**Product**
A five-finger robot hand, right hand, with six independently driven motions. It bolts to the end of a robot arm.

**Who needs it**
Research labs and robot integrators, who order from a catalogue. They handle cups, tools and laboratory ware made for people, and need a hand that works from the box.

**What it must do**
- Press with 4 N at each fingertip and 6 N at the thumb.
- Close from open hand to fist in 0.5 s or less.
- Curl each finger through at least 150° from straight to shut.
- Swing the thumb at least 65° across the palm.
- Keep its grip when the supply is cut.
- Bring a fingertip back to the same place within 0.5 mm.
- Survive 70 N on the pad of an outstretched finger, as when the arm runs it into a table.
- Hold smooth glass without scratching it.

**Limits**
- Length from arm face to longest fingertip: 240 mm.
- Palm width without the thumb: 90 mm.
- Mass: 600 g.
- Everything but the 24 V supply and the host computer is inside the hand.

**It must fit**
- The arm's adapter: a 38 mm spigot, 8 mm long, with four M3 screws entering radially at 90°, 5 mm from the seating face.
- Supply: 24 V, 60 W in a grasp.
- RS485 bus, on the same single wrist connector as the supply.

**Use and service**
- Dry, indoor work; no washing.
- A damaged finger can be replaced with hand tools, leaving the other fingers in place.

**Making it**
- 500 hands a year.
- The maker builds small precision robot equipment. Simple tools are affordable at this volume; hardened production dies are not.
- Assembly is by hand at a bench.

The designer's answer:

## What 4 N at a fingertip asks of the drive

The longest finger's pad lies 37.5 mm beyond the middle joint and 69.5 mm beyond the knuckle. If one drive bends both joints, and the middle one turns 0.83 times as fast as the knuckle near the open hand, 4 N needs 4 × (69.5 + 0.83 × 37.5) = 400 N mm.

The 70 N knock is far harder: 70 × 100.6 = 7,000 N mm. No drive that fits a palm holds that, so a hard stop must. Repeatability is tight too: 0.5 mm at the pad is only about 0.035 mm at a 7 mm crank.

## Six drives in a hand with a 90 mm palm

Four drives go to the fingers and two to the thumb, for swing and bend.

| Choice | Option | At the brief's limits | Result |
|---|---|---|---|
| Finger drive | Cord on a 7 mm pulley | 400 / 7 = 57 N; 0.035 mm on 70 mm of cord is 0.05 %, which stretch and creep use up | Rejected |
| | Gearmotor in each knuckle | Needs a worm to lock, and wires in the finger's root | Rejected |
| | Linear servo in the palm, pushing a crank | 10.8 mm wide; its lead screw locks | Chosen |
| Middle joint | Rigid, curved finger | Curls 84°, not 150° | Rejected |
| | Crossed link from the knuckle | 84° + 88° = 172° | Chosen |
| Thumb drives | In-line servo | Needs 70 mm between pins; the thumb has 47 | Rejected |
| | Folded servo, motor beside screw | 46.8 mm between pins | Chosen |

The finger servos stand side by side behind a ribbed frame, at a knuckle pitch of about 19.3 mm. Each lies in a bay 11.6 mm wide and rocks on a tail pin, so its force sensor sees the whole push. The longest finger ends at 136.5 + 32 + 49.3 = 217.8 mm.

## Crank, stroke and speed

The servo has 10 mm of stroke. A crank of 7.1 mm turning 84° uses 2 × 7.1 × sin 42° = 9.5 mm and leaves 0.25 mm at each end. A crank longer than 7.5 mm would give more force but run out of stroke.

At 26 mm/s the finger shuts in 9.5 / 26 = 0.37 s. A unit geared for 18 mm/s would take 0.53 s and miss the target, so the 70 N units are geared to order.

The crank's arm falls to 5.3 mm at both ends of travel. At the rated 70 N the open finger gives 70 × 5.3 / 100.6 = 3.7 N before friction and spring, and at the 100 N stall force 5.3 N. The screw locks at the force it reached, so where full force is wanted near the ends of travel, the controller ends the grip with a short push to 90 N, on three drives at most at a time. After friction and spring, that gives about 3.2 × 90 / 70 = 4.1 N at the open fingertip and 5.2 × 90 / 70 = 6.7 N at the thumb; whether the fingertip then reaches its 4 N, and how long the motors bear the push, has to be tested.

## A stop that spares the screw

Without a stop, the 70 N knock would put 7,000 / 5.3 = 1,300 N on the rod. Two 1 mm spring-steel plates inside each first segment therefore have two spurs that meet the link's root pin, 7.1 mm from the knuckle: one when the finger is straight, the other when it is shut. Each plate takes about 7,000 / 7.1 / 2 = 490 N. The plates carry the linkage; the plastic round them is a cover.

## Taking up the play

Each running pin has 0.03 mm of play, nearly as much as the whole allowance at the crank. An extension spring from crank pin to link pin pulls each finger straight, so every pin already lies on the side that a grip loads. The thumb's bend has one too. The swing has no room for one yet. At the ends of its 75° the 7.8 mm lever has an arm of 7.8 × cos 37.5° = 6.2 mm, so at the thumb's tip, 90 mm out, its three pins leave 3 × 0.03 × 90 / 6.2 = 1.3 mm. Pins paired to 0.01 mm of play would still leave 0.44 mm and almost nothing for the servo's own error, so the yoke must be cut back for a spring; whether a strong enough one fits is still to be checked.

## A thumb that crosses the palm

A yoke turns on an upright pin between two lugs. Its servo lies across the heel and pushes a 7.8 mm lever through 75°. The housing bends on the yoke. The servo inside it pushes the next segment, and links from the yoke make both bend together. A shorter link curls the tip.

## Pieces, materials and processes

At 500 a year, simple moulds pay for covers and rubber. Metal parts are machined or cut.

| Pieces | Material | Process and what it asks |
|---|---|---|
| Wrist shell, palm covers, segments, thumb-tip core | PC-ABS | Injection moulded; 0.5 to 1° draft, tunnels cored from both ends |
| Thumb housing halves | PA6-GF30 | Injection moulded; pivot and pin holes moulded small, then reamed |
| Palm pad, sleeves, fingertips, thumb cap | Silicone | Moulded onto primed plastic at 90 °C |
| Flange, wrist plate, support, tail anchors | 6061-T6 | Turned or milled |
| Frame, brackets, forks, yoke | 7075-T6 | Milled; bearing bores reamed |
| Side plates | 301 spring steel | Cut from strip, holes reamed |
| Finger and tip links; thumb links | 304 stainless; C45 | Cut from sheet, bores reamed |
| Rod ends, collars, pivots | 303 stainless | Turned |
| Bushes, spacers | Phosphor bronze | Turned |
| Link rivets | Nickel silver | Turned, then set |

Servos, hardened pins, springs, connectors and screws are bought.

## The arm's spigot and the single plug

The flange's bore is 38 +0.02/+0.05 mm and 9 mm deep, 1 mm more than the spigot. Four 3.5 mm radial holes have 6 mm counterbores for the screw heads. A five-pin GX12 socket, with M12 × 1 thread, in the back of the wrist carries supply and bus.

The board lies in front of the finger servos. Three 8 V converters of 4 A each feed two servos at 2 A. Two gap pads lead their heat into the frame. Every servo has one four-core lead. No wire enters a finger. The thumb's lead crosses the swing axis and slides 9 mm, so it is fine-stranded, has a plug at each end and has a loop in the palm.

## Bench units, then the hand

Each finger is built on the bench with its bracket, linkage and servo, then screwed to the frame. Thumb bracket, swing drive, board and wrist support follow. The wrist shell goes on from below before the flange, because its waist cannot pass the palm. Then come the leads, palm shell, thumb and back cover.

To change a finger, both palm covers come off, its lead is unplugged, and its bracket and tail anchor are unscrewed.

## Check against the brief

| Target | Verdict |
|---|---|
| Fingertip 4 N | Missed at rated force at both ends of travel, about 3.2 N estimated, and about 4.1 N after the push to 90 N; met at stall, about 4.7 N or more, though 60 W can stall only three drives at once; to be tested |
| Thumb 6 N | Missed at rated force near the open position, about 5.2 N estimated, and about 6.7 N after the push to 90 N; met at stall; to be tested |
| Fist in 0.5 s | Met, 0.37 s at 26 mm/s |
| Finger curl 150° | Met, 172° |
| Thumb swing 65° | Met, 75°, with the fingers out of its way |
| Grip without supply | Met; the self-locking screws keep the force they reached, up to 100 N, or 80 N on the thumb's swing |
| Repeat within 0.5 mm | To be tested for the fingers; missed by the thumb's swing, up to 1.3 mm |
| 70 N on an outstretched finger | Missed until the supplier confirms the servo for the estimated 200 N that reaches it, twice its stall force; the knuckle bracket's throat works close to yield and has to be tested |
| Glass not scratched | Met at the pads: silicone on palm, fingers and thumb |
| 240 mm long, 90 mm wide | Met, 217.8 and 80.8 mm |
| 600 g | Not shown yet; 540 g is the specified mass, and the pieces, board components and leads have still to be added up |
| Spigot and M3 screws | Met |
| 24 V, 60 W | To be tested; a grasp takes an estimated 2.5 A, which is the full 60 W. Six stalled servos would take about 105 W, so the controller holds them back |
| One connector | Met |
| All but supply and host inside | Met for drives, converters and controller; missed for the bus's terminating resistor, which is left to the host's cable: the main board must get one |
| Finger replaced alone | Met while the damaged finger still straightens; the fingers must be straight and the thumb swung forward first, so that the palm shell can slide off over them. If a dead servo locks the finger bent, its tail anchor has to come off first, from behind; whether it then straightens by hand is to be tried |

Weak spots, which I accept except for the loads on the servos, the play in the thumb's swing, the servo plugs and the folded servos' sizes:
- A bent finger has no stop against being pushed open. From about 5 N at its pad near the open hand, and 7 N in mid-travel, its locked screw bears more than the servo's stall force. How much it can bear must be asked of the supplier.
- Under the 70 N knock the plates flex, and the servo still sees an estimated 200 N. That is twice its stall force: the supplier must confirm that it bears this, with a margin for the estimate, or strengthen its screw and bearing. Plates twice as thick would not fit into the segments.
- The thumb has no stops; its limits are in the controller. Its swing keeps its pins' play until a spring takes it up.
- The servo plugs are rated at 2 A, with nothing to spare at stall. Either the controller keeps each servo below that, or the plugs must be larger.
- The folded servos' sizes are estimates until the supplier confirms them; larger ones would change the thumb's housing and the palm's heel.
- Changing the wrist shell means taking the hand off its flange.

The model below does not yet have a spring on the swing or a servo confirmed for 200 N. Both hold up its release, as do the other open points above.

design.py (build123d, millimetres) builds the pieces and their assembly, and ends with product, the parts list, where each made piece names the folder of its shop programs. Its other words: bodies: what moves as one, the first standing still; joins: how the copies of a body hold; joints: a tree, each at 0 in the pose drawn; stops: copies that meet at the end of a range; loops: pins that close a linkage; springs: their two ends; cables: drawn only; order: each copy with the way it comes from, and how far; show: about six seconds of the product at work; stands: false if it is held, hung or bolted down; mounted: what a wall, door or bench holds; part_of: the larger machine; yearly: how many are made in a year; spec: the ratings, loads, sizes and flows of such a product; drives: what moves each axis; tools: tool points with their payload; tolerances: datums, sizes and fits that matter, by piece. Part 1 of 3:

FILE: design.py
"""Five-finger dexterous hand, right, with six linear servo drives and twelve joints."""

import math
from bisect import bisect
from functools import cache
from itertools import accumulate, pairwise

from build123d import *

# x points out of the palm, y from the little finger to the thumb, z from the flange to the fingertips.
# An outline is a list of corners (a, b) or (a, b, radius). A side outline is in x and z.

KNUCKLE_POSE = {"little": 72, "ring": 60.5, "middle": 55.5, "index": 49}
SWING_POSE, BEND_POSE = 55.5, 25.4
KNUCKLE_RANGE, BEND_RANGE, SWING_RANGE = 84, 35, (15, 90)

# ---- Pins and fits
PIVOT_D, PIN_D = 3, 2
RUN, PRESS = 0.03, 0.02  # play of a running fit; interference of a plain pin in its reamed hole
LEAD_IN = 0.3
MOULDED_PLAY, REAM_STOCK = 0.1, 0.4  # play of a pivot in a moulded hole; what a core pin leaves for drill and reamer
HEX_AF, HEX_HIGH, HEX_POCKET_AF = 4, 1, 4.2
PIVOT_SHORT, PIVOT_YOKE, PIVOT_MIDDLE, PIVOT_LONG = 10.6, 13.2, 15.4, 17.2  # under the head
PIVOT_SCREW_D, PIVOT_SCREW_PITCH, PIVOT_SCREW_LONG, PIVOT_THREAD, PIVOT_DRILLED = 1.6, 0.35, 2.5, 3.5, 4.8
BUSH_D, BUSH_LONG, BUSH_TIGHT, BUSH_COLLAR_D = 3.8, 1.6, 0.03, 4.3
KNURL_PROUD, KNURL_LONG = 0.08, 1.3  # of a knurled pin, on its diameter
CROSS_PIN, ROLLER_LONG, ROLLER_TAIL, DOWEL_LONG = 8.2, 9.8, 11.8, 8  # hardened pins; the first reaches through both side plates
LINK_T, TIP_LINK_T, PLATE_T, ROD_END_T, EAR_OUT, EYE_R = 2, 1.5, 1, 1.8, 3, 2.8
SIDE_PLAY, SHEET_SIDE_PLAY, MOULDED_SIDE_PLAY = 0.05, 0.1, 0.15  # beside milled faces, rolled sheet and mouldings
SLOT_W, TIP_SLOT_W, LEVER_SLOT_W = (thick + 2 * SHEET_SIDE_PLAY for thick in (LINK_T, TIP_LINK_T, ROD_END_T))
PLATE_Y = EAR_OUT + SIDE_PLAY + PLATE_T / 2
M2_CLEAR, M2_SINK, M3_CLEAR, M3_SINK = 2.2, 4.5, 3.4, 6.8
DRAFT = 1

# ---- Return springs. One in each finger and one in the thumb pull the last segment straight, so that every pin of the linkage
# lies on the flank that a grip loads. Wire, outer diameter, coils, initial tension, and the pull in the open hand
FINGER_SPRING, THUMB_SPRING = (0.45, 3.8, 22, 1.4, 3.6), (0.6, 3.6, 20, 4.5, 11.5)
WIRE_SHEAR_MODULUS = 79300
HOOK_Y, HOOK_ROOM, COIL_Y, COIL_START = 1.3, 1.65, 0.9, 2.8  # a loop lies beside the link, in a wider slot

# ---- Wrist flange; it mates with the arm adapter's 38 spigot and its four radial M3
FLANGE_D, FLANGE_BAND, FLANGE_HIGH, FLANGE_SPIGOT_D = 52, 8.1, 12, 50.6
FLANGE_SHOULDER, SHELL_REBATE_PLAY = 9, 0.2  # the rim runs on above its bare band, into a rebate in the wrist shell's foot
FLANGE_BORE, FLANGE_BORE_DEEP, FLANGE_SEAT_D = 38.03, 9, 30
FLANGE_BORE_BAND, RADIAL_POSITION = [-0.01, 0.02], 0.1  # the bore is 38 +0.02/+0.05
RADIAL_Z, RADIAL_D, RADIAL_SINK_D, RADIAL_SINK_R = 5, 3.5, 6, 22.5
WRIST_PLATE_D, WRIST_PLATE_T, WRIST_PLATE_PILOT, WRIST_PLATE_RECESS, WRIST_PLATE_FLOOR = 41, 2, 2.8, 25, 10
WRIST_PLATE_SCREWS = [(17, 0), (0, 17), (-17, 0), (0, -17)]
WRIST_WINDOW_AT, WRIST_WINDOW_D = (-7, 5), 7
POST_X, POST_W, POST_LAP, POST_TOP = (-0.5, 8.8), 26, 36, 50
POST_FOOT = FLANGE_HIGH + WRIST_PLATE_T
FOOT_X, FOOT_TOP, FOOT_DOWEL_IN = (-3.4, 11.4), 21, 4.2
POST_SCREWS, FOOT_DOWELS = ([(x, y) for y in (-7.2, 7.2)] for x in (3.4, 8.6))  # the screws are sunk, to leave the flange's bore free
LAP_SCREWS, LAP_DOWELS = [(y, z) for y in (-9, 9) for z in (39.5, 46.5)], [(y, 43) for y in (-10.8, 10.8)]
DOWEL_SLOT = (2.6, PIN_D + 0.02)  # long and wide. Of each pair of dowels the first locates in a reamed hole, and the second only clocks, in a slot along y

# ---- Shells. A row: z, back x, front x, y from, y to, x of the widest line, and how full the section is
# at the back, at the front on the little finger's side and at the front on the thumb's side (2: an ellipse)
SEAM_X, PALM_FOOT, WALL = 1.8, 52.3, 1.6
WRIST_TOP = PALM_FOOT - 0.2
WRIST_ROWS = [
    (FLANGE_BAND, -27.4, 27.4, -27.4, 27.4, 0, 2, 2, 2),
    (18, -27.1, 27.2, -27.2, 27.2, 0, 2, 2, 2),
    (22, -25.2, 25.8, -26.9, 26.7, 0, 2.05, 2.05, 2.05),
    (30, -20.8, 21.5, -26.1, 25.2, 0.3, 2.3, 2.3, 2.25),
    (37, -17.2, 18.6, -26.4, 24.8, 0.8, 2.6, 2.6, 2.4),
    (43, -15.5, 17.3, -28.7, 27.6, 1.2, 3, 2.9, 2.4),
    (48, -15.6, 19.4, -33.8, 32.1, 1.6, 3.2, 3.2, 2.35),
    (WRIST_TOP, -16, 21.4, -36.8, 34.3, SEAM_X, 3.3, 3.4, 2.3)]
WRIST_WAIST, WRIST_LIP = 41, 2
# The back cover and the palm shell are gated in the middle of their bottom edges. Inside its rim, the wrist shell is relieved under both gates' stubs
GATE_X, GATE_Y, GATE_W = (-14.9, 18.7), -1.2, 3.6
GATE_RELIEF_X, GATE_RELIEF_W, GATE_RELIEF_DEEP = (-15.45, 20), 6, 0.6
WRIST_LOWER_ROOM = [
    (2, -25.55, 25.55, -25.55, 25.55, 0, 2, 2, 2),
    (12, -25.4, 25.4, -25.4, 25.4, 0, 2, 2, 2),
    (17, -25.1, 25.1, -25.2, 25.2, 0, 2, 2, 2),
    (22, -22.9, 23.5, -24.7, 24.5, 0, 2.02, 2.02, 2.02),
    (30, -18.5, 19.2, -24.1, 23.2, 0.3, 2.2, 2.2, 2.15),
    (37, -15, 16.4, -23.9, 22.7, 0.8, 2.45, 2.45, 2.3),
    (WRIST_WAIST + 0.3, -13.3, 15, -23.8, 22.6, 1, 2.6, 2.6, 2.35)]
WRIST_UPPER_ROOM = [
    (WRIST_WAIST, -12.8, 14.7, -23.5, 22.3, 1, 2.6, 2.6, 2.35),
    (44, -12.9, 15.2, -26.2, 25.2, 1.2, 3, 2.9, 2.35),
    (48, -13, 16.9, -30.6, 28.9, 1.6, 3.2, 3.2, 2.35),
    (PALM_FOOT, -13.1, 18.9, -33.8, 31.2, SEAM_X, 3.3, 3.4, 2.3),
    (56, -13.2, 19.1, -34, 31.4, SEAM_X, 3.3, 3.4, 2.3)]
SOCKET_Z, SOCKET_SEAT_X, SOCKET_D, SOCKET_WALL = 24, -19.6, 12, 2.2  # GX12 panel socket, M12 x 1
DISH_SEAT, DISH_RIM, DISH_DEEP, SOCKET_BOSS_R = (SOCKET_Z, 8), (28.4, 12.8), 8, 10.4  # seat and rim: z of the centre, radius
PALM_ROWS = [
    (PALM_FOOT, -16, 21.4, -36.8, 34.3, SEAM_X, 3.3, 3.4, 2.3),
    (60, -16.7, 22.7, -38.4, 36.2, SEAM_X, 3.4, 3.6, 2.6),
    (70, -17.3, 22.8, -39.7, 37.8, SEAM_X, 3.6, 3.8, 3),
    (79, -17.4, 20.4, -40.6, 38.1, SEAM_X, 3.7, 4, 3.4),
    (88, -17.4, 16.2, -41.3, 38.2, SEAM_X, 3.8, 4.6, 4),
    (98, -17.3, 14, -42.2, 38.5, SEAM_X, 3.8, 5, 5),
    (110, -17.1, 13.6, -42.3, 38.5, SEAM_X, 3.9, 5.5, 5.5),
    (120, -16.6, 13, -42.3, 38.5, SEAM_X, 4.1, 5.5, 5.5),
    (126, -16.1, 12.2, -42.1, 38.3, SEAM_X, 4.4, 5.5, 5.5),
    (131, -14.9, 10.2, -41.6, 37.8, SEAM_X, 4.8, 5.5, 5.5),
    (134.5, -13.1, 8.8, -41, 37.2, SEAM_X, 5, 5.5, 5.5),
    (137, -10.9, 7.8, -40.4, 36.6, SEAM_X, 5, 5.5, 5.5)]
DIMPLE_DEEP, DIMPLE_Z = 1.6, (116, 133)  # the hollows between the knuckles
CUP_DEEP, CUP_AT, CUP_SIZE = 1.8, (-1, 85), (24, 17)  # the hollow of the palm
HEEL_HIGH, HEEL_AT, HEEL_SIZE = 2.6, (-29, 82), (17, 18)  # the ball under the little finger
SIDE_TOP, LIP_X, LEDGE_X = {-1: 126, 1: 123.2}, -12, 7.8  # the opening for the knuckles: the side walls' tops, the cover's lip, the palm's ledge
SCALLOPS = [(-48, 145), (-48, 126), (-40, 130, 6), (-32, 134.6, 11), (-22, 130.6, 6), (-12.3, 136.6, 11), (-2.7, 131.4, 6), (7, 137, 11),
            (16.6, 131.4, 6), (26.3, 136.6, 11), (36, 131.5, 6), (45, 127), (45, 145)]
COVER_SCREWS = [(35.5, 119), (34.3, 73), (-39.4, 116.5), (-36, 76)]
COVER_SCREW_SEAT, COVER_SINK_D, COVER_HOLE_D, COVER_BOSS_D = -6, 3.3, 1.9, 5.2
COVER_PILOT_D, COVER_PILOT_X = 1.4, 6.6
PALM_TOP = [(-50, 122.6), (-40, 123.4), (-8, 126.2, 120), (20, 126.3), (45, 125.6)]
SIDE_EDGES = {-1: [(6.4, 125.8, 1.5), (LEDGE_X - 0.1, 123.6)], 1: [(6, 123.1, 1.5), (LEDGE_X - 0.1, 125.6)]}
PALM_ROOM, PAD_BED, PAD_PROUD = (3, 2), (1.5, 0.7), (-0.3, -0.3)  # under the skin, in x and y
PAD_SIDE_X = 8
PAD_OUTLINE = [(-50, PALM_FOOT - 1), (7, PALM_FOOT - 1), (7, 94.3, 23), (50, 94.3), (50, 124.4), (20, 125.2), (-8, 125.1, 120), (-40, 122.3), (-50, 121.5)]
SCOOP_X, SCOOP_TOP_X = 8.7, 25  # the hollow round the thumb's root
SCOOP_FLOOR, SCOOP_RIM = (14, 91.4, 17), (10, 95, 21)  # y, z and radius of the corner
WINDOW = [(13, 50), (13, 72.5), (30.5, 75, 1), (30.5, 50)]
WAY_Y, WAY_W, LEAD_WAY_Z, LEAD_WAY_HIGH, LEAD_WAY_X = 12.5, 7.3, 72.6, 5.9, 13  # the ways under the scoop's wall, for the swing rod and the thumb's lead
WEBS, WEB_X, WEB_HIGH, WEB_T = [(-21.9, 125), (-2.7, 126.3), (16.6, 126.3)], (8, 10.4), 4.5, 1.8  # the posts between the fingers
SHELL_SCREWS = [(33.4, 106), (-36.3, 104), (-34.6, 86)]
SHELL_BOSS_D, SHELL_PILOT_D, SHELL_PILOT_X = 4.4, 1.7, 9.2

# ---- Frame and board
FRAME_X = (0.7, 3.7)
FRAME_OUTLINE = [(-13, 36.1), (13, 36.1), (13, 51, 3), (22, 53.2, 3), (30.3, 53.2, 2), (31.2, 62), (31.2, 80, 4), (35.8, 90, 4), (35.8, 111, 3), (32.4, 114.5, 3),
                 (32.4, 124.2, 1), (0, 124.6), (-18, 123.6), (-36.4, 121.6, 1), (-36, 112, 3), (-39.4, 108, 3), (-38, 83, 3), (-32.8, 80, 3), (-32.8, 72, 3),
                 (-35.8, 69, 3), (-35, 57, 3), (-32.6, 53.2, 2), (-22, 53.2, 3), (-13, 51, 3)]
BAY_W, BAY_Z = 11.6, (-68.1, -22.8)  # an actuator's window, from its knuckle
RIB_X, RIB_Z = -10, (-71.1, -13.6)  # the ribs between the bays, from the knuckles
BRIDGE_X, BRIDGE_Z = 1.1, 109  # from here up the back is relieved, for the actuators' noses
SPINE = [(-5, 37, 2), (5, 37, 2), (5, 52, 3.2), (23, 53.4, 1.5), (23, 57, 1.5), (-23, 57, 1.5), (-23, 53.4, 1.5), (-5, 52, 3.2)]
BOARD_BOSS_D, BOARD_X, BOARD_T, BOARD_THREAD = 4.6, 4.7, 1, 5
BOARD_SCREWS = [(-19.7, 111.4), (16.2, 111.7), (-1.7, 102)]
CLIP_SCREW, CLIP_TURN, CLIP_REACH, CLIP_W, CLIP_T = (15.8, 84.2), 125, 4, 4, 0.3  # the thumb's lead is clamped here
# The top edge follows the knuckle brackets; the ceramic capacitors stand 2 inside the outline
BOARD_OUTLINE = [(-33, 91, 1), (15.4, 91, 1), (15.4, 97.5, 1), (30.4, 97.5, 1), (30.4, 115.8, 1), (-22.6, 115.8), (-33, 114.7, 1)]
SOCKETS = {"little": (-27.3, 94.4), "swing": (-19.6, 94.4), "ring": (-11.9, 94.4), "supply": (-0.4, 95), "middle": (11.1, 94.4),
           "bend": (18.4, 100.9), "index": (26.1, 100.9)}
GAP_PADS, GAP_PAD = [(-19.3, 104), (-1.9, 109.5)], (5, 8, 1.2)  # they lead the converters' heat into the frame's ribs

# ---- Actuators: linear servos of 10 mm stroke. Origin in the tail eye, rod along z
ROD_D, ROD_LONG, ROD_THREAD = 5, 16, 3
CASE_W, CASE_X, NOSE_W, NOSE_X, CASE_R = 10.8, (-5.4, 7.8), 8.4, (-4.4, 6.4), 2.4
INLINE_LONG, INLINE_NOSE, INLINE_EYE_R = 63.7, 44.5, 3.5
INLINE_OUTLET = (CASE_X[1] + 1.2, 16)
# The thumb's bays are too short for the in-line unit: its two are the folded kind, motor beside the screw, with estimated sizes
FOLDED_LONG, FOLDED_BODY, FOLDED_EYE_R = 40.5, (3.5, 36), 2.6
FOLDED_OUTLET = (CASE_W + 0.6, 11.5)  # on the motor's rear face
THUMB_PLUG, THUMB_PLUG_X, THUMB_PLUG_OUT = (2.8, 5, 5), 13.4, 1.5  # four ways, in the bend actuator's socket on that face
EYE_T, LEAD_D, THUMB_LEAD_D, HARNESS_D = 3, 2.3, 2, 2.6
ROD_END_D, ROD_END_EYE, ROD_END_NOSE, ROD_END_ROUND = 4.4, 6, 2.3, 1.8
ROD_END_STUD, ROD_END_NECK, ROD_END_NECK_D, ROD_END_SHOULDER = 2.75, 0.9, 2.3, 0.8
STROKE_SPARE = 0.25  # left at each end of the stroke; half turns of the rod end set it within 0.13, and its collar is faced to seat there
ANCHOR_HIGH, ANCHOR_FOOT, ANCHOR_W, ANCHOR_SCREW = 7, (14.8, 6, 2.4), 6, 5.2

# ---- Fingers: y and z of the knuckle, splay, length of the outer segment
KNUCKLE_X, FINGER_PITCH = -0.5, 19.3
FINGERS = {"little": (-31.5, 135.1, 6, 37), "ring": (-12.3, 136.3, 3, 45.5), "middle": (7, 136.5, 0, 49.3), "index": (26.3, 136.4, -2, 45.5)}
MIDDLE_JOINT = (3, 32)
CRANK = (-5.3, -4.75)  # the rod end's pin on the inner segment
LINK_ROOT, LINK_RIVET = (6.1, -3.7), (-4.9, -5)  # from the knuckle, and from the middle joint
LINK_W, LINK_EYES = 2.8, (2.1, 2.6)
FINGER_TAIL = (FRAME_X[0] - ANCHOR_HIGH - KNUCKLE_X, CRANK[1] - ROD_END_EYE - INLINE_LONG - STROKE_SPARE)
BRACKET_X, BRACKET_FOOT_Z, BRACKET_FOOT_W, BRACKET_FOOT_T, BRACKET_SCREW = FRAME_X[1] - KNUCKLE_X, (-19.6, -9.8), 14, 3.4, (4.4, -16.6)
BRACKET_SLOT_Z, BRACKET_BACK, BRACKET_THROAT = -6.8, [(-2.2, -1), (-0.6, -8.6, 2), (BRACKET_X, -11.2)], (6.5, -9.1, 2)
# A limb's row: z, back x, front x, half width, fullness at the back and at the front
ROOT_R = 11.1
INNER_ROWS = [(-ROOT_R + 0.1, -1.6, 1.4, 6, 2.8, 2.8), (-10.3, -4.1, 3.6, 6.4, 2.8, 2.8), (-8.5, -7.1, 6.1, 6.8, 2.7, 2.8), (-5, -9.9, 8.3, 7.1, 2.7, 2.9),
              (0, -ROOT_R, 9.3, 7.2, 2.7, 3), (6, -10.8, 9.8, 7.2, 2.7, 3), (11, -10.1, 9.5, 7.1, 2.7, 3), (17, -9.4, 8.4, 7, 2.7, 3),
              (24, -8.8, 6.8, 6.7, 2.8, 3.3), (29, -8.5, 7, 6.5, 2.9, 4.2), (37, -8.2, 8.4, 6.3, 3, 5)]
INNER_END = [(-12, 36), (-8, 34, 1), (-5.4, 32.2, 3), (-1.6, 31.5, 2), (-0.1, 35.6, 3.4), (6.6, 35.6, 3.4), (6.6, 29.8, 2), (4.6, 28.2, 0.6), (9, 25.6), (12, 25.6), (12, 40), (-12, 40)]
SLEEVE_BAND = [(-14, -1.8), (-11, -0.2), (0, 4.6, 30), (13, 8), (13, 19.8), (-12, 34.3)]
SLEEVE_OVAL = [(-14, 3.6), (-1, 11.4, 3.6), (-6, 22, 30), (-10, 32), (-14, 32)]
SLEEVE_BED, SLEEVE_PROUD = 0.6, 0.25
# A tunnel's row: z, back x, front x, half width, corner radius
INNER_TUNNEL_LOW = [[(-16, -14, 14, 4.45, 0.5), (-5.8, -14, 14, 4.35, 0.5)], [(-5.8, -8.7, 14, 4.35, 1.2), (6.2, -8, 14, 4.25, 2)], [(6.2, -8, 8, 4.25, 2), (23, -6.7, 4.4, 4.1, 1.5)]]
INNER_TUNNEL_HIGH = [[(23, -6.7, 4.4, 4.1, 1.5), (27.2, -6.75, 4.5, 4.14, 1.5)], [(27.2, -6.75, 12, 4.14, 1.5), (42, -6.9, 12, 4.27, 1.5)]]
PLATE_BACK, PLATE_WAIST, PLATE_NECK = (-1.6, -2, 3.2), (0.9, 20.5, 2.3), (1.6, 27, 1.6)  # x, z and radius
STOP_SPURS = [(4.3, -5.4, 1.9), (2.3, 7.4, 1.9)]  # on the side plates; they meet the link's root pin in the straight and in the shut finger
FORK_TANG = [(-7.3, -5), (-7.3, 4), (-6.2, 14), (-4.6, 22, 1), (-1.8, 22, 1), (-1.6, 12), (1, 4), (2.8, 0)]
FORK_KEYS = [((-3.6, 9), 2.4), ((-3.8, 16), 1.6)]  # cross holes that the moulding fills
OUTER_ROOT_ROWS = [(-1, -11.1, 3.8, 6.2, 3.4, 3.4), (4, -10.6, 4, 6.2, 3.4, 3.2), (10, -9.8, 4.2, 6.1, 3.3, 2.8)]
# Rows of the fingertip: the share of the way from the last root row to the tip stands for z
OUTER_TIP_ROWS = [(0.2, -8.7, 3.6, 5.9, 3.2, 2.6), (0.33, -7.8, 2.8, 5.8, 3.1, 2.5), (0.51, -6.1, 5.3, 5.8, 3, 2.4), (0.7, -3.5, 6.9, 5.8, 2.9, 2.3),
                  (0.85, -2.1, 7, 5.4, 2.8, 2.3), (0.94, -1.1, 5.9, 4.5, 2.6, 2.3), (0.985, 0.3, 4.2, 2.8, 2.4, 2.2), (1, 1.5, 2.8, 0.9, 2.2, 2.2)]
OUTER_CORE_ROWS = [(-0.15, -8.4, 2.4, 4.6, 3, 3), (0.1, -7.6, 1.4, 4.5, 3, 3), (0.33, -6, -0.2, 4.3, 3, 3), (0.51, -4, 0, 3.9, 3, 3),
                   (0.7, -1.5, 2.6, 3.6, 3, 3), (0.83, -0.1, 3.3, 2.9, 2.6, 2.6), (0.88, 1, 3.1, 1.5, 2.6, 2.6)]
NAIL = 0.5  # the share at which the rubber begins on the back
OUTER_LEAN, OUTER_USUAL = 0.14, 45.5  # the tip lies further forward by this much of its extra length
OUTER_ROOT = [(-14, 7), (-10.4, 3.7), (-7.6, 1, 3), (-4.6, 0.6, 2), (-3, 4.1, 3.8), (3, 4.1, 3), (5.6, 1.4), (9, 1.4), (9, -5), (-14, -5)]

# ---- Thumb. The yoke's origin is on the swing axis at the height of the bend axis
SWING_AT = (17.2, 20.5, 60)
LUG_T, LUG_R, YOKE_Z, YOKE_HALF, YOKE_HUB_R = 1.95, 3.6, (-5.2, 6.8), 5.45, 3.6
LEVER_R, LEVER_ANGLE, LEVER_Z, LEVER_W, LEVER_HIGH, LEVER_ROOT = 7.8, 142.5, 0.8, 4.6, 6, 3.3
THUMB_BRACKET_Y, THUMB_BRACKET_T, THUMB_BRACKET_SCREWS = (13.4, 29.2), 2.4, [(y, z) for y in (16, 26.2) for z in (58, 63.7)]
BEND_AT, YOKE_PIN = (11.3, 0), (-4.5, 8.4)  # the yoke's link pin, from the bend axis
THUMB_JOINT, HOUSING_SLEEVE, THUMB_TAIL = (44.1, 34.5), (35.7, 35.5), (6.85, -2.15)  # from the bend axis
THUMB_LINK_PIN, THUMB_CRANK, TIP_LINK_ROOT, TIP_JOINT = (1, -7), (2.2, -11.55), (1.3, 4.3), (20.2, 10.2)  # from the thumb's middle joint
TIP_PIN = (3.7, -6.7)  # from the tip's joint
HOUSING_DOWEL = (31.9, 30.3)  # from the bend axis
THUMB_LINK_Y, THUMB_SLOT_HALF = 6.05, 6.65
THUMB_SLOPE, TIP_SLOPE = 35, 50  # of the housing's and of the tip's length, above the horizontal
# Rows of the housing along its length: s, outer edge, inner edge, half width, fullness outside and inside, crease
HOUSING_ROWS = [(-8, -14.4, 15, 9.5, 4, 3.6, 4.6), (4, -15.6, 15.6, 9.6, 4, 3.6, 4.6), (14, -16.3, 16, 9.7, 4, 3.4, 2.6), (28, -16.8, 15.7, 9.7, 4, 3.1, -0.6),
                (44, -17, 13.2, 9.7, 4, 3.2, 0.6), (56, -16.5, 10.8, 9.6, 3.6, 3.4, 1), (67, -13.6, 9, 9.2, 3.2, 3.4, 1)]
HOUSING_FACET, HOUSING_WALL = 7, 1.4
HOUSING_OUTLINE = [(22, -12.5), (6, -10.4, 12), (-4.2, -3.4, 6), (-3.6, 3.6, 4), (0.6, 9.4, 3), (-1.4, 14, 4), (-0.4, 24), (30, 48), (37.4, 46.2),
                   (41.2, 39.2, 1), (39.1, 36.2, 4), (39.3, 29, 12), (43, 21.4, 12), (47, 17.2, 2.5), (53.6, 20.2, 14), (58.8, 25, 1.5), (68, 24.4), (68, 10)]
HOUSING_SCREWS = [(2.4, 16.8), (10, -7.2), (46.4, 15.1)]
HOUSING_SCREW_SEAT, HOUSING_BOSS_D, HOUSING_PILOT_DEEP, HOUSING_FORK_SEAT = 5.2, 5.1, 4.6, 2.7
HOUSING_PIVOTS = [((0, 0), PIVOT_LONG), (HOUSING_SLEEVE, PIVOT_MIDDLE)]
HOUSING_PIN_HOLES = [(HOUSING_DOWEL, PIN_D, 5.2), (THUMB_TAIL, PIVOT_D, 6.1)]  # place, diameter and depth
LEAD_GRIP, LEAD_GRIP_R, LEAD_GRIP_WAY, LEAD_PINCH = (0.3, 14.7), 1.8, (-0.95, 0, 0.31), 0.1  # the halves pinch the thumb's lead under the first screw
THUMB_ROWS = [(-12, -15.5, 8, 8.6, 4, 4), (0, -16.6, 7.6, 8.6, 4, 4), (7, -16.1, 5.9, 8.5, 3.6, 3.4), (13, -15.4, 4.2, 8, 3.3, 3.2), (19, -14.5, 2.6, 7.3, 3.3, 3.6), (28, -13.4, 2.6, 6.7, 3.3, 4.5)]
THUMB_OUTLINE = [(4.6, 12), (1.6, 4.2, 1), (-4.3, 4.3, 4.2), (-4.2, -4, 8), (-1.6, -11.4, 4.4), (8, -12.6, 10), (15.6, -9),
                 (22, -11), (31, -3), (25.6, 1.6, 6), (23.9, 6.4, 4), (23.9, 13.9, 3.6), (17, 13.9, 3), (14, 18)]
THUMB_SECTOR_R, THUMB_SECTOR_HALF, THUMB_SECTOR_ROUND, THUMB_SECTOR_ANGLES = 16.4, 7.95, 4.6, (-140, -42)
THUMB_CHEEK, THUMB_CHEEK_Y, THUMB_CHEEK_BLEND = [(0.3, -0.4, 3), (2.4, -6.6, 4.2)], (8.2, 8.9), 1.1  # the raised oval round its two pivots
THUMB_BAND = [(5.6, 13), (2.6, 5, 2), (8.6, -0.6, 6), (10.8, -7, 5), (24, -8.6), (26, -4.8), (22.8, -0.4, 8), (20.6, 4, 5), (15.2, 6.4, 4), (12.4, 18)]
THUMB_TUNNEL_LOW = [[(-22, -22, 14, 5.9, 0.5), (-4.4, -22, 14, 5.75, 0.5)], [(-4.4, -15.1, 14, 5.75, 3.5), (6.6, -14.6, 14, 5.2, 3)],
                    [(6.6, -14.6, 3.9, 5.2, 3), (15, -12.7, 1.4, 4.15, 1.5)]]
THUMB_LINK_SLOT = [[(-22, -10.2, 14, THUMB_SLOT_HALF + 0.2, 0.5), (0.4, -9.9, 14, THUMB_SLOT_HALF, 0.5)]]
THUMB_TUNNEL_HIGH = [[(15, -12.7, 1.4, 4.15, 1.5), (19.4, -12.75, 1.45, 4.2, 1.5)], [(19.4, -18, 8, 4.2, 1.5), (34, -18.2, 8.2, 4.35, 1.5)]]
TIP_ROWS = [(-4, -10.8, 4.8, 7, 3, 2.6), (2, -10.8, 4.4, 7, 3, 2.6), (7, -10.8, 3.3, 6.9, 3, 2.5), (13.5, -10.8, 2.6, 6.8, 2.9, 2.4), (19, -10.7, 0.3, 6, 2.7, 2.3),
            (22.2, -10, -2.3, 4.6, 2.5, 2.2), (23.6, -8.6, -4.6, 2.6, 2.3, 2.2), (24, -7.4, -6, 0.9, 2.2, 2.2)]
TIP_CORE_ROWS = [(-4, -9.8, 2.8, 5.4, 3.6, 3), (6, -9.6, 1.4, 5.2, 3.6, 3), (13, -9, -1, 4.8, 3.2, 3), (19.5, -7.9, -3.9, 3.2, 2.6, 2.6)]
TIP_ROOT = [(-9, 7), (-2.2, 4.8, 1), (4.1, 4.3, 3.9), (4.6, -2.4, 5), (6.9, -6.4, 3), (12, -11), (0, -20), (-12, -10)]  # bare where the tip link's pin is pressed in
HOUSING_TANG = [(0, 2.6), (-7.4, 3.6, 2.6), (-11.2, 1.6, 3), (-15.2, -4.6, 2.1), (-11.8, -7, 2.1), (-6.4, -2.9, 4), (0, -2.7)]
TIP_TANG = [(4.2, -5), (7.6, -3), (14.4, 6.6, 1), (12, 8.6, 1), (5, 3.6), (0, 2.8)]
TIP_KEYS = [((8.6, 2.2), 2.2), ((11.8, 5.9), 1.5)]  # cross holes that the moulding fills


# ---------------------------------------------------------------- Outlines and skins
def outline(corners):
    """A face through the corners; a third number rounds that corner."""
    points, ends, edges = [Vector(*c[:2]) for c in corners], [], []
    for k, (c, p) in enumerate(zip(corners, points)):
        if len(c) == 2:
            ends.append((p, p))
            continue
        a, b = points[k - 1] - p, points[(k + 1) % len(points)] - p
        u, v = a.normalized(), b.normalized()
        half = math.acos(u.dot(v)) / 2
        room = [side.length * (0.49 if len(other) > 2 else 0.98) for side, other in ((a, corners[k - 1]), (b, corners[(k + 1) % len(points)]))]
        back = min(c[2] / math.tan(half), *room)
        r = back * math.tan(half)
        ends.append((p + u * back, p + v * back, p + (u + v).normalized() * (r / math.sin(half) - r)))
    for here, there in zip(ends, ends[1:] + ends[:1]):
        if len(here) == 3:
            edges.append(Edge.make_three_point_arc(here[0], here[2], here[1]))
        edges.append(Edge.make_line(here[1], there[0]))
    face = Face(Wire(edges))
    return face if face.normal_at().Z > 0 else -face


def lobes(*eyes):
    """The face inside a belt that runs anticlockwise round circles (x, y, radius)."""
    runs, edges = [], []
    for a, b in zip(eyes, eyes[1:] + eyes[:1]):
        angle = math.atan2(b[1] - a[1], b[0] - a[0]) - math.acos((a[2] - b[2]) / math.dist(a[:2], b[:2]))
        runs.append(angle)
    rim = lambda eye, angle: Vector(eye[0] + eye[2] * math.cos(angle), eye[1] + eye[2] * math.sin(angle))
    for k, eye in enumerate(eyes):
        sweep = (runs[k] - runs[k - 1]) % math.tau
        edges.append(Edge.make_three_point_arc(rim(eye, runs[k - 1]), rim(eye, runs[k - 1] + sweep / 2), rim(eye, runs[k])))
        edges.append(Edge.make_line(rim(eye, runs[k]), rim(eyes[(k + 1) % len(eyes)], runs[k])))
    return Face(Wire(edges))


def across(x):
    """The plane at this x, on which a sketch is in y and z; it looks toward +x."""
    return Plane.YZ.offset(x)


def beside(y):
    """The plane at this y, on which a sketch is in x and z; it looks toward -y."""
    return Plane.XZ.offset(-y)


def side_cutter(corners, keep=False, half=12):
    """A side outline drawn out to both sides with draft: it widens outward, or narrows if it is what stays."""
    grow = half * math.tan(math.radians(DRAFT)) * (-1 if keep else 1)
    points = [Vector(*c[:2]) for c in corners]
    turn = math.copysign(1, sum(a.cross(b).Z for a, b in zip(points, points[1:] + points[:1])))
    outer = []
    for k, (c, p) in enumerate(zip(corners, points)):
        u, v = (p - points[k - 1]).normalized(), (points[(k + 1) % len(points)] - p).normalized()
        q = p + (u + v).cross(Vector(0, 0, turn)) * grow / (1 + u.dot(v))
        outer.append((q.X, q.Y, *c[2:]))
    return Solid.make_loft([beside(y) * outline(c).outer_wire() for y, c in ((-half, outer), (0, corners), (half, outer))], ruled=True)


def even(rows, count):
    """Rows at even steps, on curves that pass through the given ones and never overshoot them."""
    steps = [math.hypot(b[0] - a[0], max(abs(v - u) for u, v in zip(a[1:5], b[1:5]))) for a, b in zip(rows, rows[1:])]
    rates = [[(v - u) / h for u, v in zip(a, b)] for a, b, h in zip(rows, rows[1:], steps)]
    slopes = [rates[0], *([2 * p * q / (p + q) if p * q > 0 else 0 for p, q in zip(a, b)] for a, b in zip(rates, rates[1:])), rates[-1]]
    out = []
    for i in range(count):
        s, k = i * sum(steps) / (count - 1), 0
        while k < len(steps) - 1 and s > steps[k]:
            s, k = s - steps[k], k + 1
        t, h = s / steps[k], steps[k]
        out.append([(1 + 2 * t) * (1 - t) ** 2 * a + t * (1 - t) ** 2 * h * p + t * t * (3 - 2 * t) * b + t * t * (t - 1) * h * q
                    for a, b, p, q in zip(rows[k], rows[k + 1], slopes[k], slopes[k + 1])])
    return out


def section(row, leans, side, spans, relief):
    """The outline of a row. Each half leans in from the widest line by its angle; relief(y, z) sinks it; side -1 or 1 gives the back or the front half."""
    z, x0, x1, y0, y1, mid, back, little, thumb = row
    y, half, edges = (y0 + y1) / 2, (y1 - y0) / 2, []
    for deep, powers, angle in ((x0 - mid, (back, back), leans[0]), (x1 - mid, (little, thumb), leans[1])):
        lean, fine = math.tan(math.radians(angle)) * abs(deep), []
        for k in range(401):
            t, power = k * math.pi / 400, powers[k < 200]
            rise = math.sin(t) ** (2 / power) if 0 < k < 400 else 0
            out = y + (half - lean * rise) * math.copysign(abs(math.cos(t)) ** (2 / power), math.cos(t))
            fine.append(Vector(mid + (deep - math.copysign(1, deep) * relief(out, z)) * rise, out, z))
        run = [0, *accumulate((b - a).length for a, b in zip(fine, fine[1:]))]
        spots = [(bisect(run, s := run[-1] * k / spans) - 1, s) for k in range(1, spans)]
        points = [fine[0], *(fine[i] + (fine[i + 1] - fine[i]) * ((s - run[i]) / (run[i + 1] - run[i])) for i, s in spots), fine[-1]]
        ways = [Vector(way * deep, -lean, 0).normalized() * (run[-1] / spans) for way in (1, -1)]
        edges.append(Edge.make_spline(points, ways, parameters=list(range(spans + 1)), scale=False))
    return Wire([edges[side > 0], Edge.make_line((mid, y0, z), (mid, y1, z))] if side else edges)


def skin(rows, under=(0, 0), side=0, leans=(0, 0), count=14, spans=10, relief=lambda y, z: 0, at=Location()):
    """A smooth solid along z through the rows, lying `under` them by so much in x and in y."""
    rows, wires = even(rows, count), []
    for k, row in enumerate(rows):
        a, b = rows[max(k - 1, 0)], rows[min(k + 1, count - 1)]
        inset = [under[i > 2] * min(math.hypot(1, (b[i] - a[i]) / (b[0] - a[0])), 1.5) * (1 if i % 2 else -1) for i in range(1, 5)]
        wires.append(at * section((row[0], *(v + d for v, d in zip(row[1:5], inset)), *row[5:]), leans, side, spans, relief))
    return Solid.make_loft(wires)


def limb(rows):
    """The full rows of a limb that is the same on both sides."""
    return [(z, x0, x1, -half, half, rest[0] if rest else (x0 + x1) / 2, back, front, front) for z, x0, x1, half, back, front, *rest in rows]


def tunnel(stages, at=Location()):
    """The drafted room that a side core leaves, stage by stage."""
    ring = lambda z, x0, x1, half, r: at * Pos(0, 0, z) * outline([(x0, -half, r), (x1, -half, r), (x1, half, r), (x0, half, r)]).outer_wire()
    return [Solid.make_loft([ring(*row) for row in stage], ruled=True) for stage in stages]


def peg(at, way, d, long, draft=0.0):
    """A round boss or core pin from a point along a direction, narrowing by its draft."""
    plane = Plane(at, z_dir=way)
    return Solid.make_cone(d / 2, d / 2 - long * math.tan(math.radians(draft)), long, plane) if draft else Solid.make_cylinder(d / 2, long, plane)


def reamed(at, way, d, long):
    """A bore from a point along a direction, with a lead-in at both ends."""
    ends = ((Vector(at), Vector(way)), (Vector(at) + Vector(way) * long, -Vector(way)))
    return [peg(at, way, d, long), *(peg(end, inward, d + 2 * LEAD_IN, LEAD_IN + 0.1, 45) for end, inward in ends)]


def cross_bore(p, d, half=EAR_OUT):
    """A reamed bore across a side outline."""
    return reamed((p[0], -half, p[1]), (0, 1, 0), d, 2 * half)


def pivot_seats(places, long, bore=PIVOT_D + MOULDED_PLAY):
    """What a hexagon-headed pivot of this length takes out of a moulding: its bore, and a pocket on each side."""
    pocket = lambda p, way: Solid.extrude(Face(Wire.make_polygon([(p[0] + math.sin(k * math.pi / 3) * HEX_POCKET_AF / 3 ** 0.5, way * long / 2,
                                                                   p[1] + math.cos(k * math.pi / 3) * HEX_POCKET_AF / 3 ** 0.5) for k in range(6)])), (0, way * 4, 0))
    return [tool for p in places for tool in (peg((p[0], -long / 2 - 1, p[1]), (0, 1, 0), bore, long + 2), pocket(p, 1), pocket(p, -1))]


# ---------------------------------------------------------------- Linkages, in side outlines' x and z
def plus(a, b):
    return (a[0] + b[0], a[1] + b[1])


def minus(a, b):
    return (a[0] - b[0], a[1] - b[1])


def turned(p, angle):
    """The point turned about +y: from +z toward +x."""
    c, s = math.cos(math.radians(angle)), math.sin(math.radians(angle))
    return (p[0] * c + p[1] * s, p[1] * c - p[0] * s)


def follower(joint, pin, anchor, link, way):
    """The angle by which a segment turns about its joint, until its pin lies a link's length from the anchor."""
    gap = lambda angle: math.dist(plus(joint, turned(pin, way * angle)), anchor) - link
    low, high = -5, 100
    for _ in range(50):
        half = (low + high) / 2
        low, high = (half, high) if gap(half) < 0 else (low, half)
    return low


FINGER_LINK = math.dist(LINK_ROOT, plus(MIDDLE_JOINT, LINK_RIVET))
THUMB_LINK = math.dist(YOKE_PIN, plus(THUMB_JOINT, THUMB_LINK_PIN))
TIP_LINK = math.dist(TIP_LINK_ROOT, plus(TIP_JOINT, TIP_PIN))
LEVER_PIN = (LEVER_R * math.cos(math.radians(LEVER_ANGLE)), LEVER_R * math.sin(math.radians(LEVER_ANGLE)))
SWING_TAIL = (FRAME_X[1] + ANCHOR_HIGH, SWING_AT[1] - LEVER_PIN[1] - ROD_END_EYE - FOLDED_LONG - STROKE_SPARE, SWING_AT[2] + LEVER_Z)
ALONG_THUMB = Rot(0, 90 - THUMB_SLOPE, 0) * Rot(0, 0, 180)  # puts a row's z along the thumb and its front on the gripping side
ALONG_TIP = Rot(0, 90 - TIP_SLOPE, 0) * Rot(0, 0, 180)
FLAT = Rot(90, 0, 0)  # stands a flat piece up as a side outline, and points a pin's z toward -y


def middle_angle(knuckle):
    return follower(MIDDLE_JOINT, LINK_RIVET, turned(LINK_ROOT, -knuckle), FINGER_LINK, 1)


def thumb_angles(bend):
    middle = follower(THUMB_JOINT, THUMB_LINK_PIN, turned(YOKE_PIN, bend), THUMB_LINK, -1)
    return middle, follower(TIP_JOINT, TIP_PIN, turned(TIP_LINK_ROOT, middle), TIP_LINK, -1)


def finger_span(knuckle):
    """The ends of a finger's spring, in its inner segment."""
    return CRANK, plus(MIDDLE_JOINT, turned(LINK_RIVET, middle_angle(knuckle)))


def thumb_span(bend):
    """The ends of the thumb's spring, in its middle segment."""
    return THUMB_CRANK, plus(TIP_JOINT, turned(TIP_PIN, -thumb_angles(bend)[1]))


def spot(p, y=0):
    return Pos(p[0], y, p[1])


def aim(a, b):
    """At a, with z toward b."""
    return spot(a) * Rot(0, math.degrees(math.atan2(b[0] - a[0], b[1] - a[1])), 0)


def drive_places(name, base, tail, pin):
    """The places of an actuator's case, rod and rod end between its tail pin and its crank pin."""
    case, reach = base * aim(tail, pin), math.dist(tail, pin)
    return {f"{name} case": case, f"{name} rod": case * Pos(0, 0, reach - ROD_END_EYE), f"{name} pin": case * Pos(0, 0, reach)}


def knuckle_place(name):
    y, z, splay, _ = FINGERS[name]
    return Pos(KNUCKLE_X, y, z) * Rot(splay, 0, 0)


def places(knuckles, swing, bend):
    """Where each link lies in a pose."""
    at = {}
    for name, angle in knuckles.items():
        base, curl = knuckle_place(name), middle_angle(angle)
        at[f"{name} inner"] = base * Rot(0, angle, 0)
        at[f"{name} outer"] = at[f"{name} inner"] * spot(MIDDLE_JOINT) * Rot(0, curl, 0)
        at[f"{name} link"] = base * aim(LINK_ROOT, turned(plus(MIDDLE_JOINT, turned(LINK_RIVET, curl)), angle))
        at |= drive_places(name, base, FINGER_TAIL, turned(CRANK, angle))
    middle, tip = thumb_angles(bend)
    at["yoke"] = Pos(*SWING_AT) * Rot(0, 0, 90 - swing)
    root = at["yoke"] * spot(BEND_AT)
    at["housing"] = root * Rot(0, -bend, 0)
    at["thumb middle"] = at["housing"] * spot(THUMB_JOINT) * Rot(0, -middle, 0)
    at["thumb tip"] = at["thumb middle"] * spot(TIP_JOINT) * Rot(0, -tip, 0)
    at["thumb link"] = root * aim(YOKE_PIN, turned(plus(THUMB_JOINT, turned(THUMB_LINK_PIN, -middle)), -bend))
    at["tip link"] = at["thumb middle"] * aim(turned(TIP_LINK_ROOT, middle), plus(TIP_JOINT, turned(TIP_PIN, -tip)))
    at |= drive_places("bend", at["housing"], THUMB_TAIL, plus(THUMB_JOINT, turned(THUMB_CRANK, -middle)))
    lever = (at["yoke"] * Pos(*LEVER_PIN)).position
    at |= drive_places("swing", Pos(0, 0, SWING_TAIL[2]) * Rot(-90, 0, 0), SWING_TAIL[:2], (lever.X, lever.Y))
    return at


# ---------------------------------------------------------------- Wrist
@cache
def make_wrist_flange():
    with BuildPart() as flange:
        with BuildSketch(Plane.XZ):
            bore, seat, rim, spigot = FLANGE_BORE / 2, FLANGE_SEAT_D / 2, FLANGE_D / 2, FLANGE_SPIGOT_D / 2
            Polygon((bore + 0.5, 0), (rim - 0.3, 0), (rim, 0.3), (rim, FLANGE_SHOULDER), (spigot, FLANGE_SHOULDER), (spigot, FLANGE_HIGH - 0.5), (spigot - 0.5, FLANGE_HIGH),
                    (seat + 0.3, FLANGE_HIGH), (seat, FLANGE_HIGH - 0.3), (seat, FLANGE_BORE_DEEP), (bore, FLANGE_BORE_DEEP), (bore, 0.5), align=None)
        revolve(axis=Axis.Z)
        for way in ((1, 0, 0), (0, 1, 0), (-1, 0, 0), (0, -1, 0)):
            add(peg(Vector(way) * (bore - 1) + (0, 0, RADIAL_Z), way, RADIAL_D, 9), mode=Mode.SUBTRACT)
            add(peg(Vector(way) * RADIAL_SINK_R + (0, 0, RADIAL_Z), way, RADIAL_SINK_D, 5), mode=Mode.SUBTRACT)
        with Locations(*[(x, y, FLANGE_HIGH) for x, y in WRIST_PLATE_SCREWS]):
            Hole(1, FLANGE_HIGH - FLANGE_BORE_DEEP)  # M2
    return flange.part

@cache
def make_wrist_plate():
    with BuildPart() as plate:
        with BuildSketch(Plane.XZ):
            pilot, recess, low = (FLANGE_SEAT_D - RUN) / 2, WRIST_PLATE_RECESS / 2, FLANGE_HIGH - WRIST_PLATE_PILOT
            Polygon((0, WRIST_PLATE_FLOOR), (recess, WRIST_PLATE_FLOOR), (recess, low), (pilot - 0.4, low), (pilot, low + 0.4), (pilot, FLANGE_HIGH), (WRIST_PLATE_D / 2, FLANGE_HIGH),
                    (WRIST_PLATE_D / 2, POST_FOOT), (0, POST_FOOT), align=None)
        revolve(axis=Axis.Z)
        with BuildSketch(Plane.XY.offset(POST_FOOT)):
            with Locations(WRIST_WINDOW_AT):
                Circle(WRIST_WINDOW_D / 2)
        extrude(amount=WRIST_PLATE_FLOOR - POST_FOOT, mode=Mode.SUBTRACT)
        for x, y in WRIST_PLATE_SCREWS:
            add(sunk((x, y, POST_FOOT), (0, 0, -1)), mode=Mode.SUBTRACT)
        for x, y in POST_SCREWS:
            add(sunk((x, y, WRIST_PLATE_FLOOR), (0, 0, 1), M3_CLEAR, M3_SINK), mode=Mode.SUBTRACT)
        add(reamed((*FOOT_DOWELS[0], POST_FOOT), (0, 0, -1), PIN_D, POST_FOOT - WRIST_PLATE_FLOOR)[:2], mode=Mode.SUBTRACT)
        with BuildSketch(Plane.XY.offset(POST_FOOT)):
            with Locations(FOOT_DOWELS[1]):
                SlotOverall(*DOWEL_SLOT, rotation=90)
        extrude(amount=low - POST_FOOT, mode=Mode.SUBTRACT)
        chamfer(plate.edges(Select.LAST).group_by(Axis.Z)[-1], LEAD_IN)
    return plate.part


@cache
def make_wrist_support():
    with BuildPart() as post:
        with BuildSketch(Plane.XZ):
            (back, front), (heel, toe) = POST_X, FOOT_X
            Polygon((heel, POST_FOOT), (toe, POST_FOOT), (toe, FOOT_TOP), (front, FOOT_TOP), (front, POST_TOP), (FRAME_X[1], POST_TOP), (FRAME_X[1], POST_LAP),
                    (back, POST_LAP), (back, FOOT_TOP), (heel, FOOT_TOP), align=None)
        extrude(amount=POST_W / 2, both=True)
        with BuildSketch(across(back)):
            with Locations(*LAP_SCREWS):
                Circle(1.5)  # M3
            with Locations(*LAP_DOWELS):
                Circle(PIN_D / 2)
        extrude(amount=front - back, mode=Mode.SUBTRACT)
        add([peg((x, y, POST_FOOT), (0, 0, 1), 3, 8) for x, y in POST_SCREWS], mode=Mode.SUBTRACT)  # M3
        add([peg((x, y, POST_FOOT), (0, 0, 1), PIN_D, FOOT_DOWEL_IN + 0.8) for x, y in FOOT_DOWELS], mode=Mode.SUBTRACT)
    return post.part


@cache
def wrist_body():
    """The wrist shell before it is hollowed: the waist, the socket's boss and dish, and the lip that the back cover grips."""
    with BuildPart() as wrist:
        add(skin(WRIST_ROWS, leans=(DRAFT, DRAFT), count=18, spans=14))
        add(peg((SOCKET_SEAT_X + 6, 0, SOCKET_Z), (-1, 0, 0), 2 * SOCKET_BOSS_R + 16, 6, math.degrees(math.atan(8 / 6))))
        for x, (z, r) in ((SOCKET_SEAT_X, DISH_SEAT), (SOCKET_SEAT_X - DISH_DEEP, DISH_RIM)):
            with BuildSketch(across(x)):
                with Locations((0, z)):
                    Circle(r)
        loft(ruled=True, mode=Mode.SUBTRACT)
        top, inset = WRIST_ROWS[-1], WALL + 0.25
        lip = [(z, top[1] + inset, top[2], top[3] + inset, top[4] - inset, *top[5:]) for z in (WRIST_TOP - 0.2, PALM_FOOT + WRIST_LIP)]
        add(skin(lip, side=-1, leans=(DRAFT, DRAFT), count=2, spans=14))
        add(peg((SOCKET_SEAT_X - 1, 0, SOCKET_Z), (1, 0, 0), SOCKET_D + 0.3, SOCKET_WALL + 2, 0.5), mode=Mode.SUBTRACT)
    return wrist.part


@cache
def wrist_rooms():
    """The rooms below and above the waist. The lower one has the rebate for the flange's rim, and leaves a flat wall behind the dish for the socket's nut; the upper one has the gates' reliefs."""
    with BuildPart() as lower:
        add(skin(WRIST_LOWER_ROOM, count=18, spans=14))
        for x, (z, r), wall in ((SOCKET_SEAT_X + SOCKET_WALL, DISH_SEAT, 1.5), (SOCKET_SEAT_X - DISH_DEEP, DISH_RIM, 1.4)):
            with BuildSketch(across(x)):
                add(outline([(-r - wall - 1, z - r - wall, r), (r + wall + 1, z - r - wall, r), (r + wall + 1.6, 60), (-r - wall - 1.6, 60)]))
        loft(ruled=True, mode=Mode.SUBTRACT)
        add(peg((0, 0, FLANGE_SHOULDER), (0, 0, -1), FLANGE_D + 2 * SHELL_REBATE_PLAY, FLANGE_SHOULDER - WRIST_LOWER_ROOM[0][0], -DRAFT))
    with BuildPart() as upper:
        add(skin(WRIST_UPPER_ROOM, count=10, spans=14))
        with BuildSketch(Plane.XY.offset(WRIST_TOP - GATE_RELIEF_DEEP)):
            with Locations((sum(GATE_RELIEF_X) / 2, GATE_Y)):
                RectangleRounded(GATE_RELIEF_X[1] - GATE_RELIEF_X[0], GATE_RELIEF_W, 0.5)
        extrude(amount=GATE_RELIEF_DEEP + WRIST_LIP + 1, taper=-DRAFT)
    return lower.part, upper.part


@cache
def make_wrist_shell():
    with BuildPart() as shell:
        add(wrist_body())
        for room in wrist_rooms():
            add(room, mode=Mode.SUBTRACT)
    return shell.part


# ---------------------------------------------------------------- Palm
def dimples(y, z):
    rise = min(max((z - DIMPLE_Z[0]) / (DIMPLE_Z[1] - DIMPLE_Z[0]), 0), 1) ** 2
    between = FINGERS["little"][0] < y < FINGERS["index"][0]
    return DIMPLE_DEEP * rise * between * math.sin(math.pi * (y - FINGERS["middle"][0]) / FINGER_PITCH) ** 2


def cup(y, z):
    bell = lambda at, size: math.cos(math.pi / 2 * min(math.hypot((y - at[0]) / size[0], (z - at[1]) / size[1]), 1)) ** 2
    return CUP_DEEP * bell(CUP_AT, CUP_SIZE) - HEEL_HIGH * bell(HEEL_AT, HEEL_SIZE)


def palm_rows(side, past):
    """The palm's rows; with `past` they run on so far below the foot and across the seam."""
    rows = [(*row[:5], SEAM_X - side * past, *row[6:]) for row in PALM_ROWS]
    return [(PALM_FOOT - past, *rows[0][1:]), *rows[1:]]


@cache
def back_skin(under=0, past=0):
    return skin(palm_rows(-1, past), (under, under), -1, (DRAFT, DRAFT), 22, 32, dimples)


@cache
def front_skin(under=(0, 0), past=0):
    return skin(palm_rows(1, past), under, 1, (DRAFT, DRAFT), 18, 18, cup)


def knuckle_opening(grown=0):
    """What the fingers' roots take out of the back cover, half by half."""
    edge = lambda top: [(LIP_X - grown, 145), (LIP_X - grown, 129.9 - grown, 1.5), (-9.5 - grown, 128.3 - grown, 2), (-5.2 - grown, top + 0.2 - grown, 2), (4, top - 0.1 - grown), (4, 145)]
    return [Solid.extrude(beside(0) * outline(edge(top)), (0, 50 * side, 0)) for side, top in SIDE_TOP.items()]


@cache
def make_back_cover():
    with BuildPart() as room:
        add(back_skin(WALL, 1))
        add([peg((-18, y, z), (1, 0, 0), COVER_BOSS_D + 0.4, 18 + SEAM_X, 0.5) for y, z in COVER_SCREWS], mode=Mode.SUBTRACT)
    with BuildPart() as cover:
        add(back_skin())
        add(room.part, mode=Mode.SUBTRACT)
        add(knuckle_opening(), mode=Mode.SUBTRACT)
        with BuildSketch(across(-20)):
            add(outline(SCALLOPS))
        extrude(amount=10, mode=Mode.SUBTRACT)
        for y, z in COVER_SCREWS:
            add(peg((COVER_SCREW_SEAT, y, z), (-1, 0, 0), COVER_SINK_D, 12, -0.5), mode=Mode.SUBTRACT)
            add(peg((SEAM_X + 1, y, z), (-1, 0, 0), COVER_HOLE_D + 0.16, 10, 0.5), mode=Mode.SUBTRACT)
    return cover.part


def scoop(grown=0):
    """The hollow round the thumb's root."""
    rim = lambda x, y, z, r: across(x) * outline([(y - grown, 40), (55, 40), (55, z + grown), (y - grown, z + grown, r + grown)]).outer_wire()
    return Solid.make_loft([rim(SCOOP_X - grown, *SCOOP_FLOOR), rim(SCOOP_TOP_X, *SCOOP_RIM)], ruled=True)


def above_palm(x, lower=0):
    """All in front of x that lies above the palm shell's top edge, or above a line so much lower. The edge falls forward by the draft."""
    fall = math.tan(math.radians(DRAFT))
    edge = [(y, z - lower - (x - LEDGE_X) * fall, *r) for y, z, *r in PALM_TOP]
    return Solid.extrude(across(x) * outline([*edge, (45, 145), (-50, 145)]), (25, 0, -25 * fall))


def pad_zone():
    return Solid.extrude(across(PAD_SIDE_X) * outline(PAD_OUTLINE), (20, 0, 0))


WAYS = [(SWING_TAIL[2], ROD_D + 2.3, SWING_TAIL[0] + ROD_D / 2 + 0.6), (LEAD_WAY_Z, LEAD_WAY_HIGH, LEAD_WAY_X)]  # z, height and front


@cache
def make_palm_shell():
    with BuildPart() as room:
        add(front_skin(PALM_ROOM, 1))
        add(scoop(WALL), mode=Mode.SUBTRACT)
        add(above_palm(LEDGE_X, WALL + 0.4), mode=Mode.SUBTRACT)
        for z, high, front in WAYS:
            with BuildSketch(across(SEAM_X)):
                with Locations((WAY_Y, z)):
                    RectangleRounded(WAY_W, high, 1)
            extrude(amount=front - SEAM_X, taper=DRAFT)
        add([peg((SEAM_X, y, z), (1, 0, 0), COVER_BOSS_D - 0.6, 20, -DRAFT) for y, z in COVER_SCREWS], mode=Mode.SUBTRACT)
        add([peg((FRAME_X[1], y, z), (1, 0, 0), SHELL_BOSS_D, 20, -DRAFT) for y, z in SHELL_SCREWS], mode=Mode.SUBTRACT)
    with BuildPart() as bed:
        add(pad_zone())
        add(front_skin(PAD_BED, 0.5), mode=Mode.SUBTRACT)
    with BuildPart() as shell:
        add(front_skin())
        add(above_palm(LEDGE_X - 0.2), mode=Mode.SUBTRACT)
        for side, edge in SIDE_EDGES.items():
            with BuildSketch(Plane.XZ):
                add(outline([(0, 145), (0, SIDE_TOP[side] + 0.05), *edge, (edge[-1][0], 145)]))
            extrude(amount=-50 * side, mode=Mode.SUBTRACT)
        add(bed.part, mode=Mode.SUBTRACT)
        add(scoop(), mode=Mode.SUBTRACT)
        add(room.part, mode=Mode.SUBTRACT)
        with BuildSketch(across(FRAME_X[1] + 1)):
            add(outline(WINDOW))
        extrude(amount=20, taper=-DRAFT, mode=Mode.SUBTRACT)
        for y, top in WEBS:
            with BuildSketch(beside(y)):
                Polygon((WEB_X[0], top - 1), (WEB_X[1], top - 1), (WEB_X[1], top), (WEB_X[0] + 1, top + WEB_HIGH), (WEB_X[0], top + WEB_HIGH), align=None)
            extrude(amount=WEB_T / 2, both=True)
        add([peg((SEAM_X, y, z), (1, 0, 0), COVER_PILOT_D, COVER_PILOT_X - SEAM_X) for y, z in COVER_SCREWS], mode=Mode.SUBTRACT)
        add([peg((FRAME_X[1], y, z), (1, 0, 0), SHELL_PILOT_D + 0.1, SHELL_PILOT_X - FRAME_X[1], DRAFT) for y, z in SHELL_SCREWS], mode=Mode.SUBTRACT)
    return shell.part


@cache
def pad_body():
    with BuildPart() as pad:
        add(front_skin(PAD_PROUD))
        add(pad_zone(), mode=Mode.INTERSECT)
    return pad.part


@cache
def make_palm_pad():
    with BuildPart() as pad:
        add(pad_body())
        add(front_skin(PAD_BED, 0.5), mode=Mode.SUBTRACT)
    return pad.part


def on_frame(place, *points):
    """Points of a piece, as y and z on the frame."""
    return [tuple((place * Pos(*p)).position)[1:] for p in points]


def anchor_place(name):
    """A tail anchor: its foot on the frame, its z toward the pin."""
    if name == "swing":
        return Pos(FRAME_X[1], *SWING_TAIL[1:]) * Rot(90, 0, 0) * Rot(0, 90, 0)
    return knuckle_place(name) * spot(plus(FINGER_TAIL, (ANCHOR_HIGH, 0))) * Rot(0, -90, 0)


BRACKET_HOLES = [(BRACKET_X + BRACKET_FOOT_T, way * BRACKET_SCREW[0], BRACKET_SCREW[1]) for way in (-1, 1)]
ANCHOR_HOLES = [(0, way * ANCHOR_SCREW, ANCHOR_FOOT[2]) for way in (-1, 1)]
FRAME_TAPS = [*(p for name in FINGERS for p in on_frame(knuckle_place(name), *BRACKET_HOLES)),
              *(p for name in (*FINGERS, "swing") for p in on_frame(anchor_place(name), *ANCHOR_HOLES)), *THUMB_BRACKET_SCREWS]
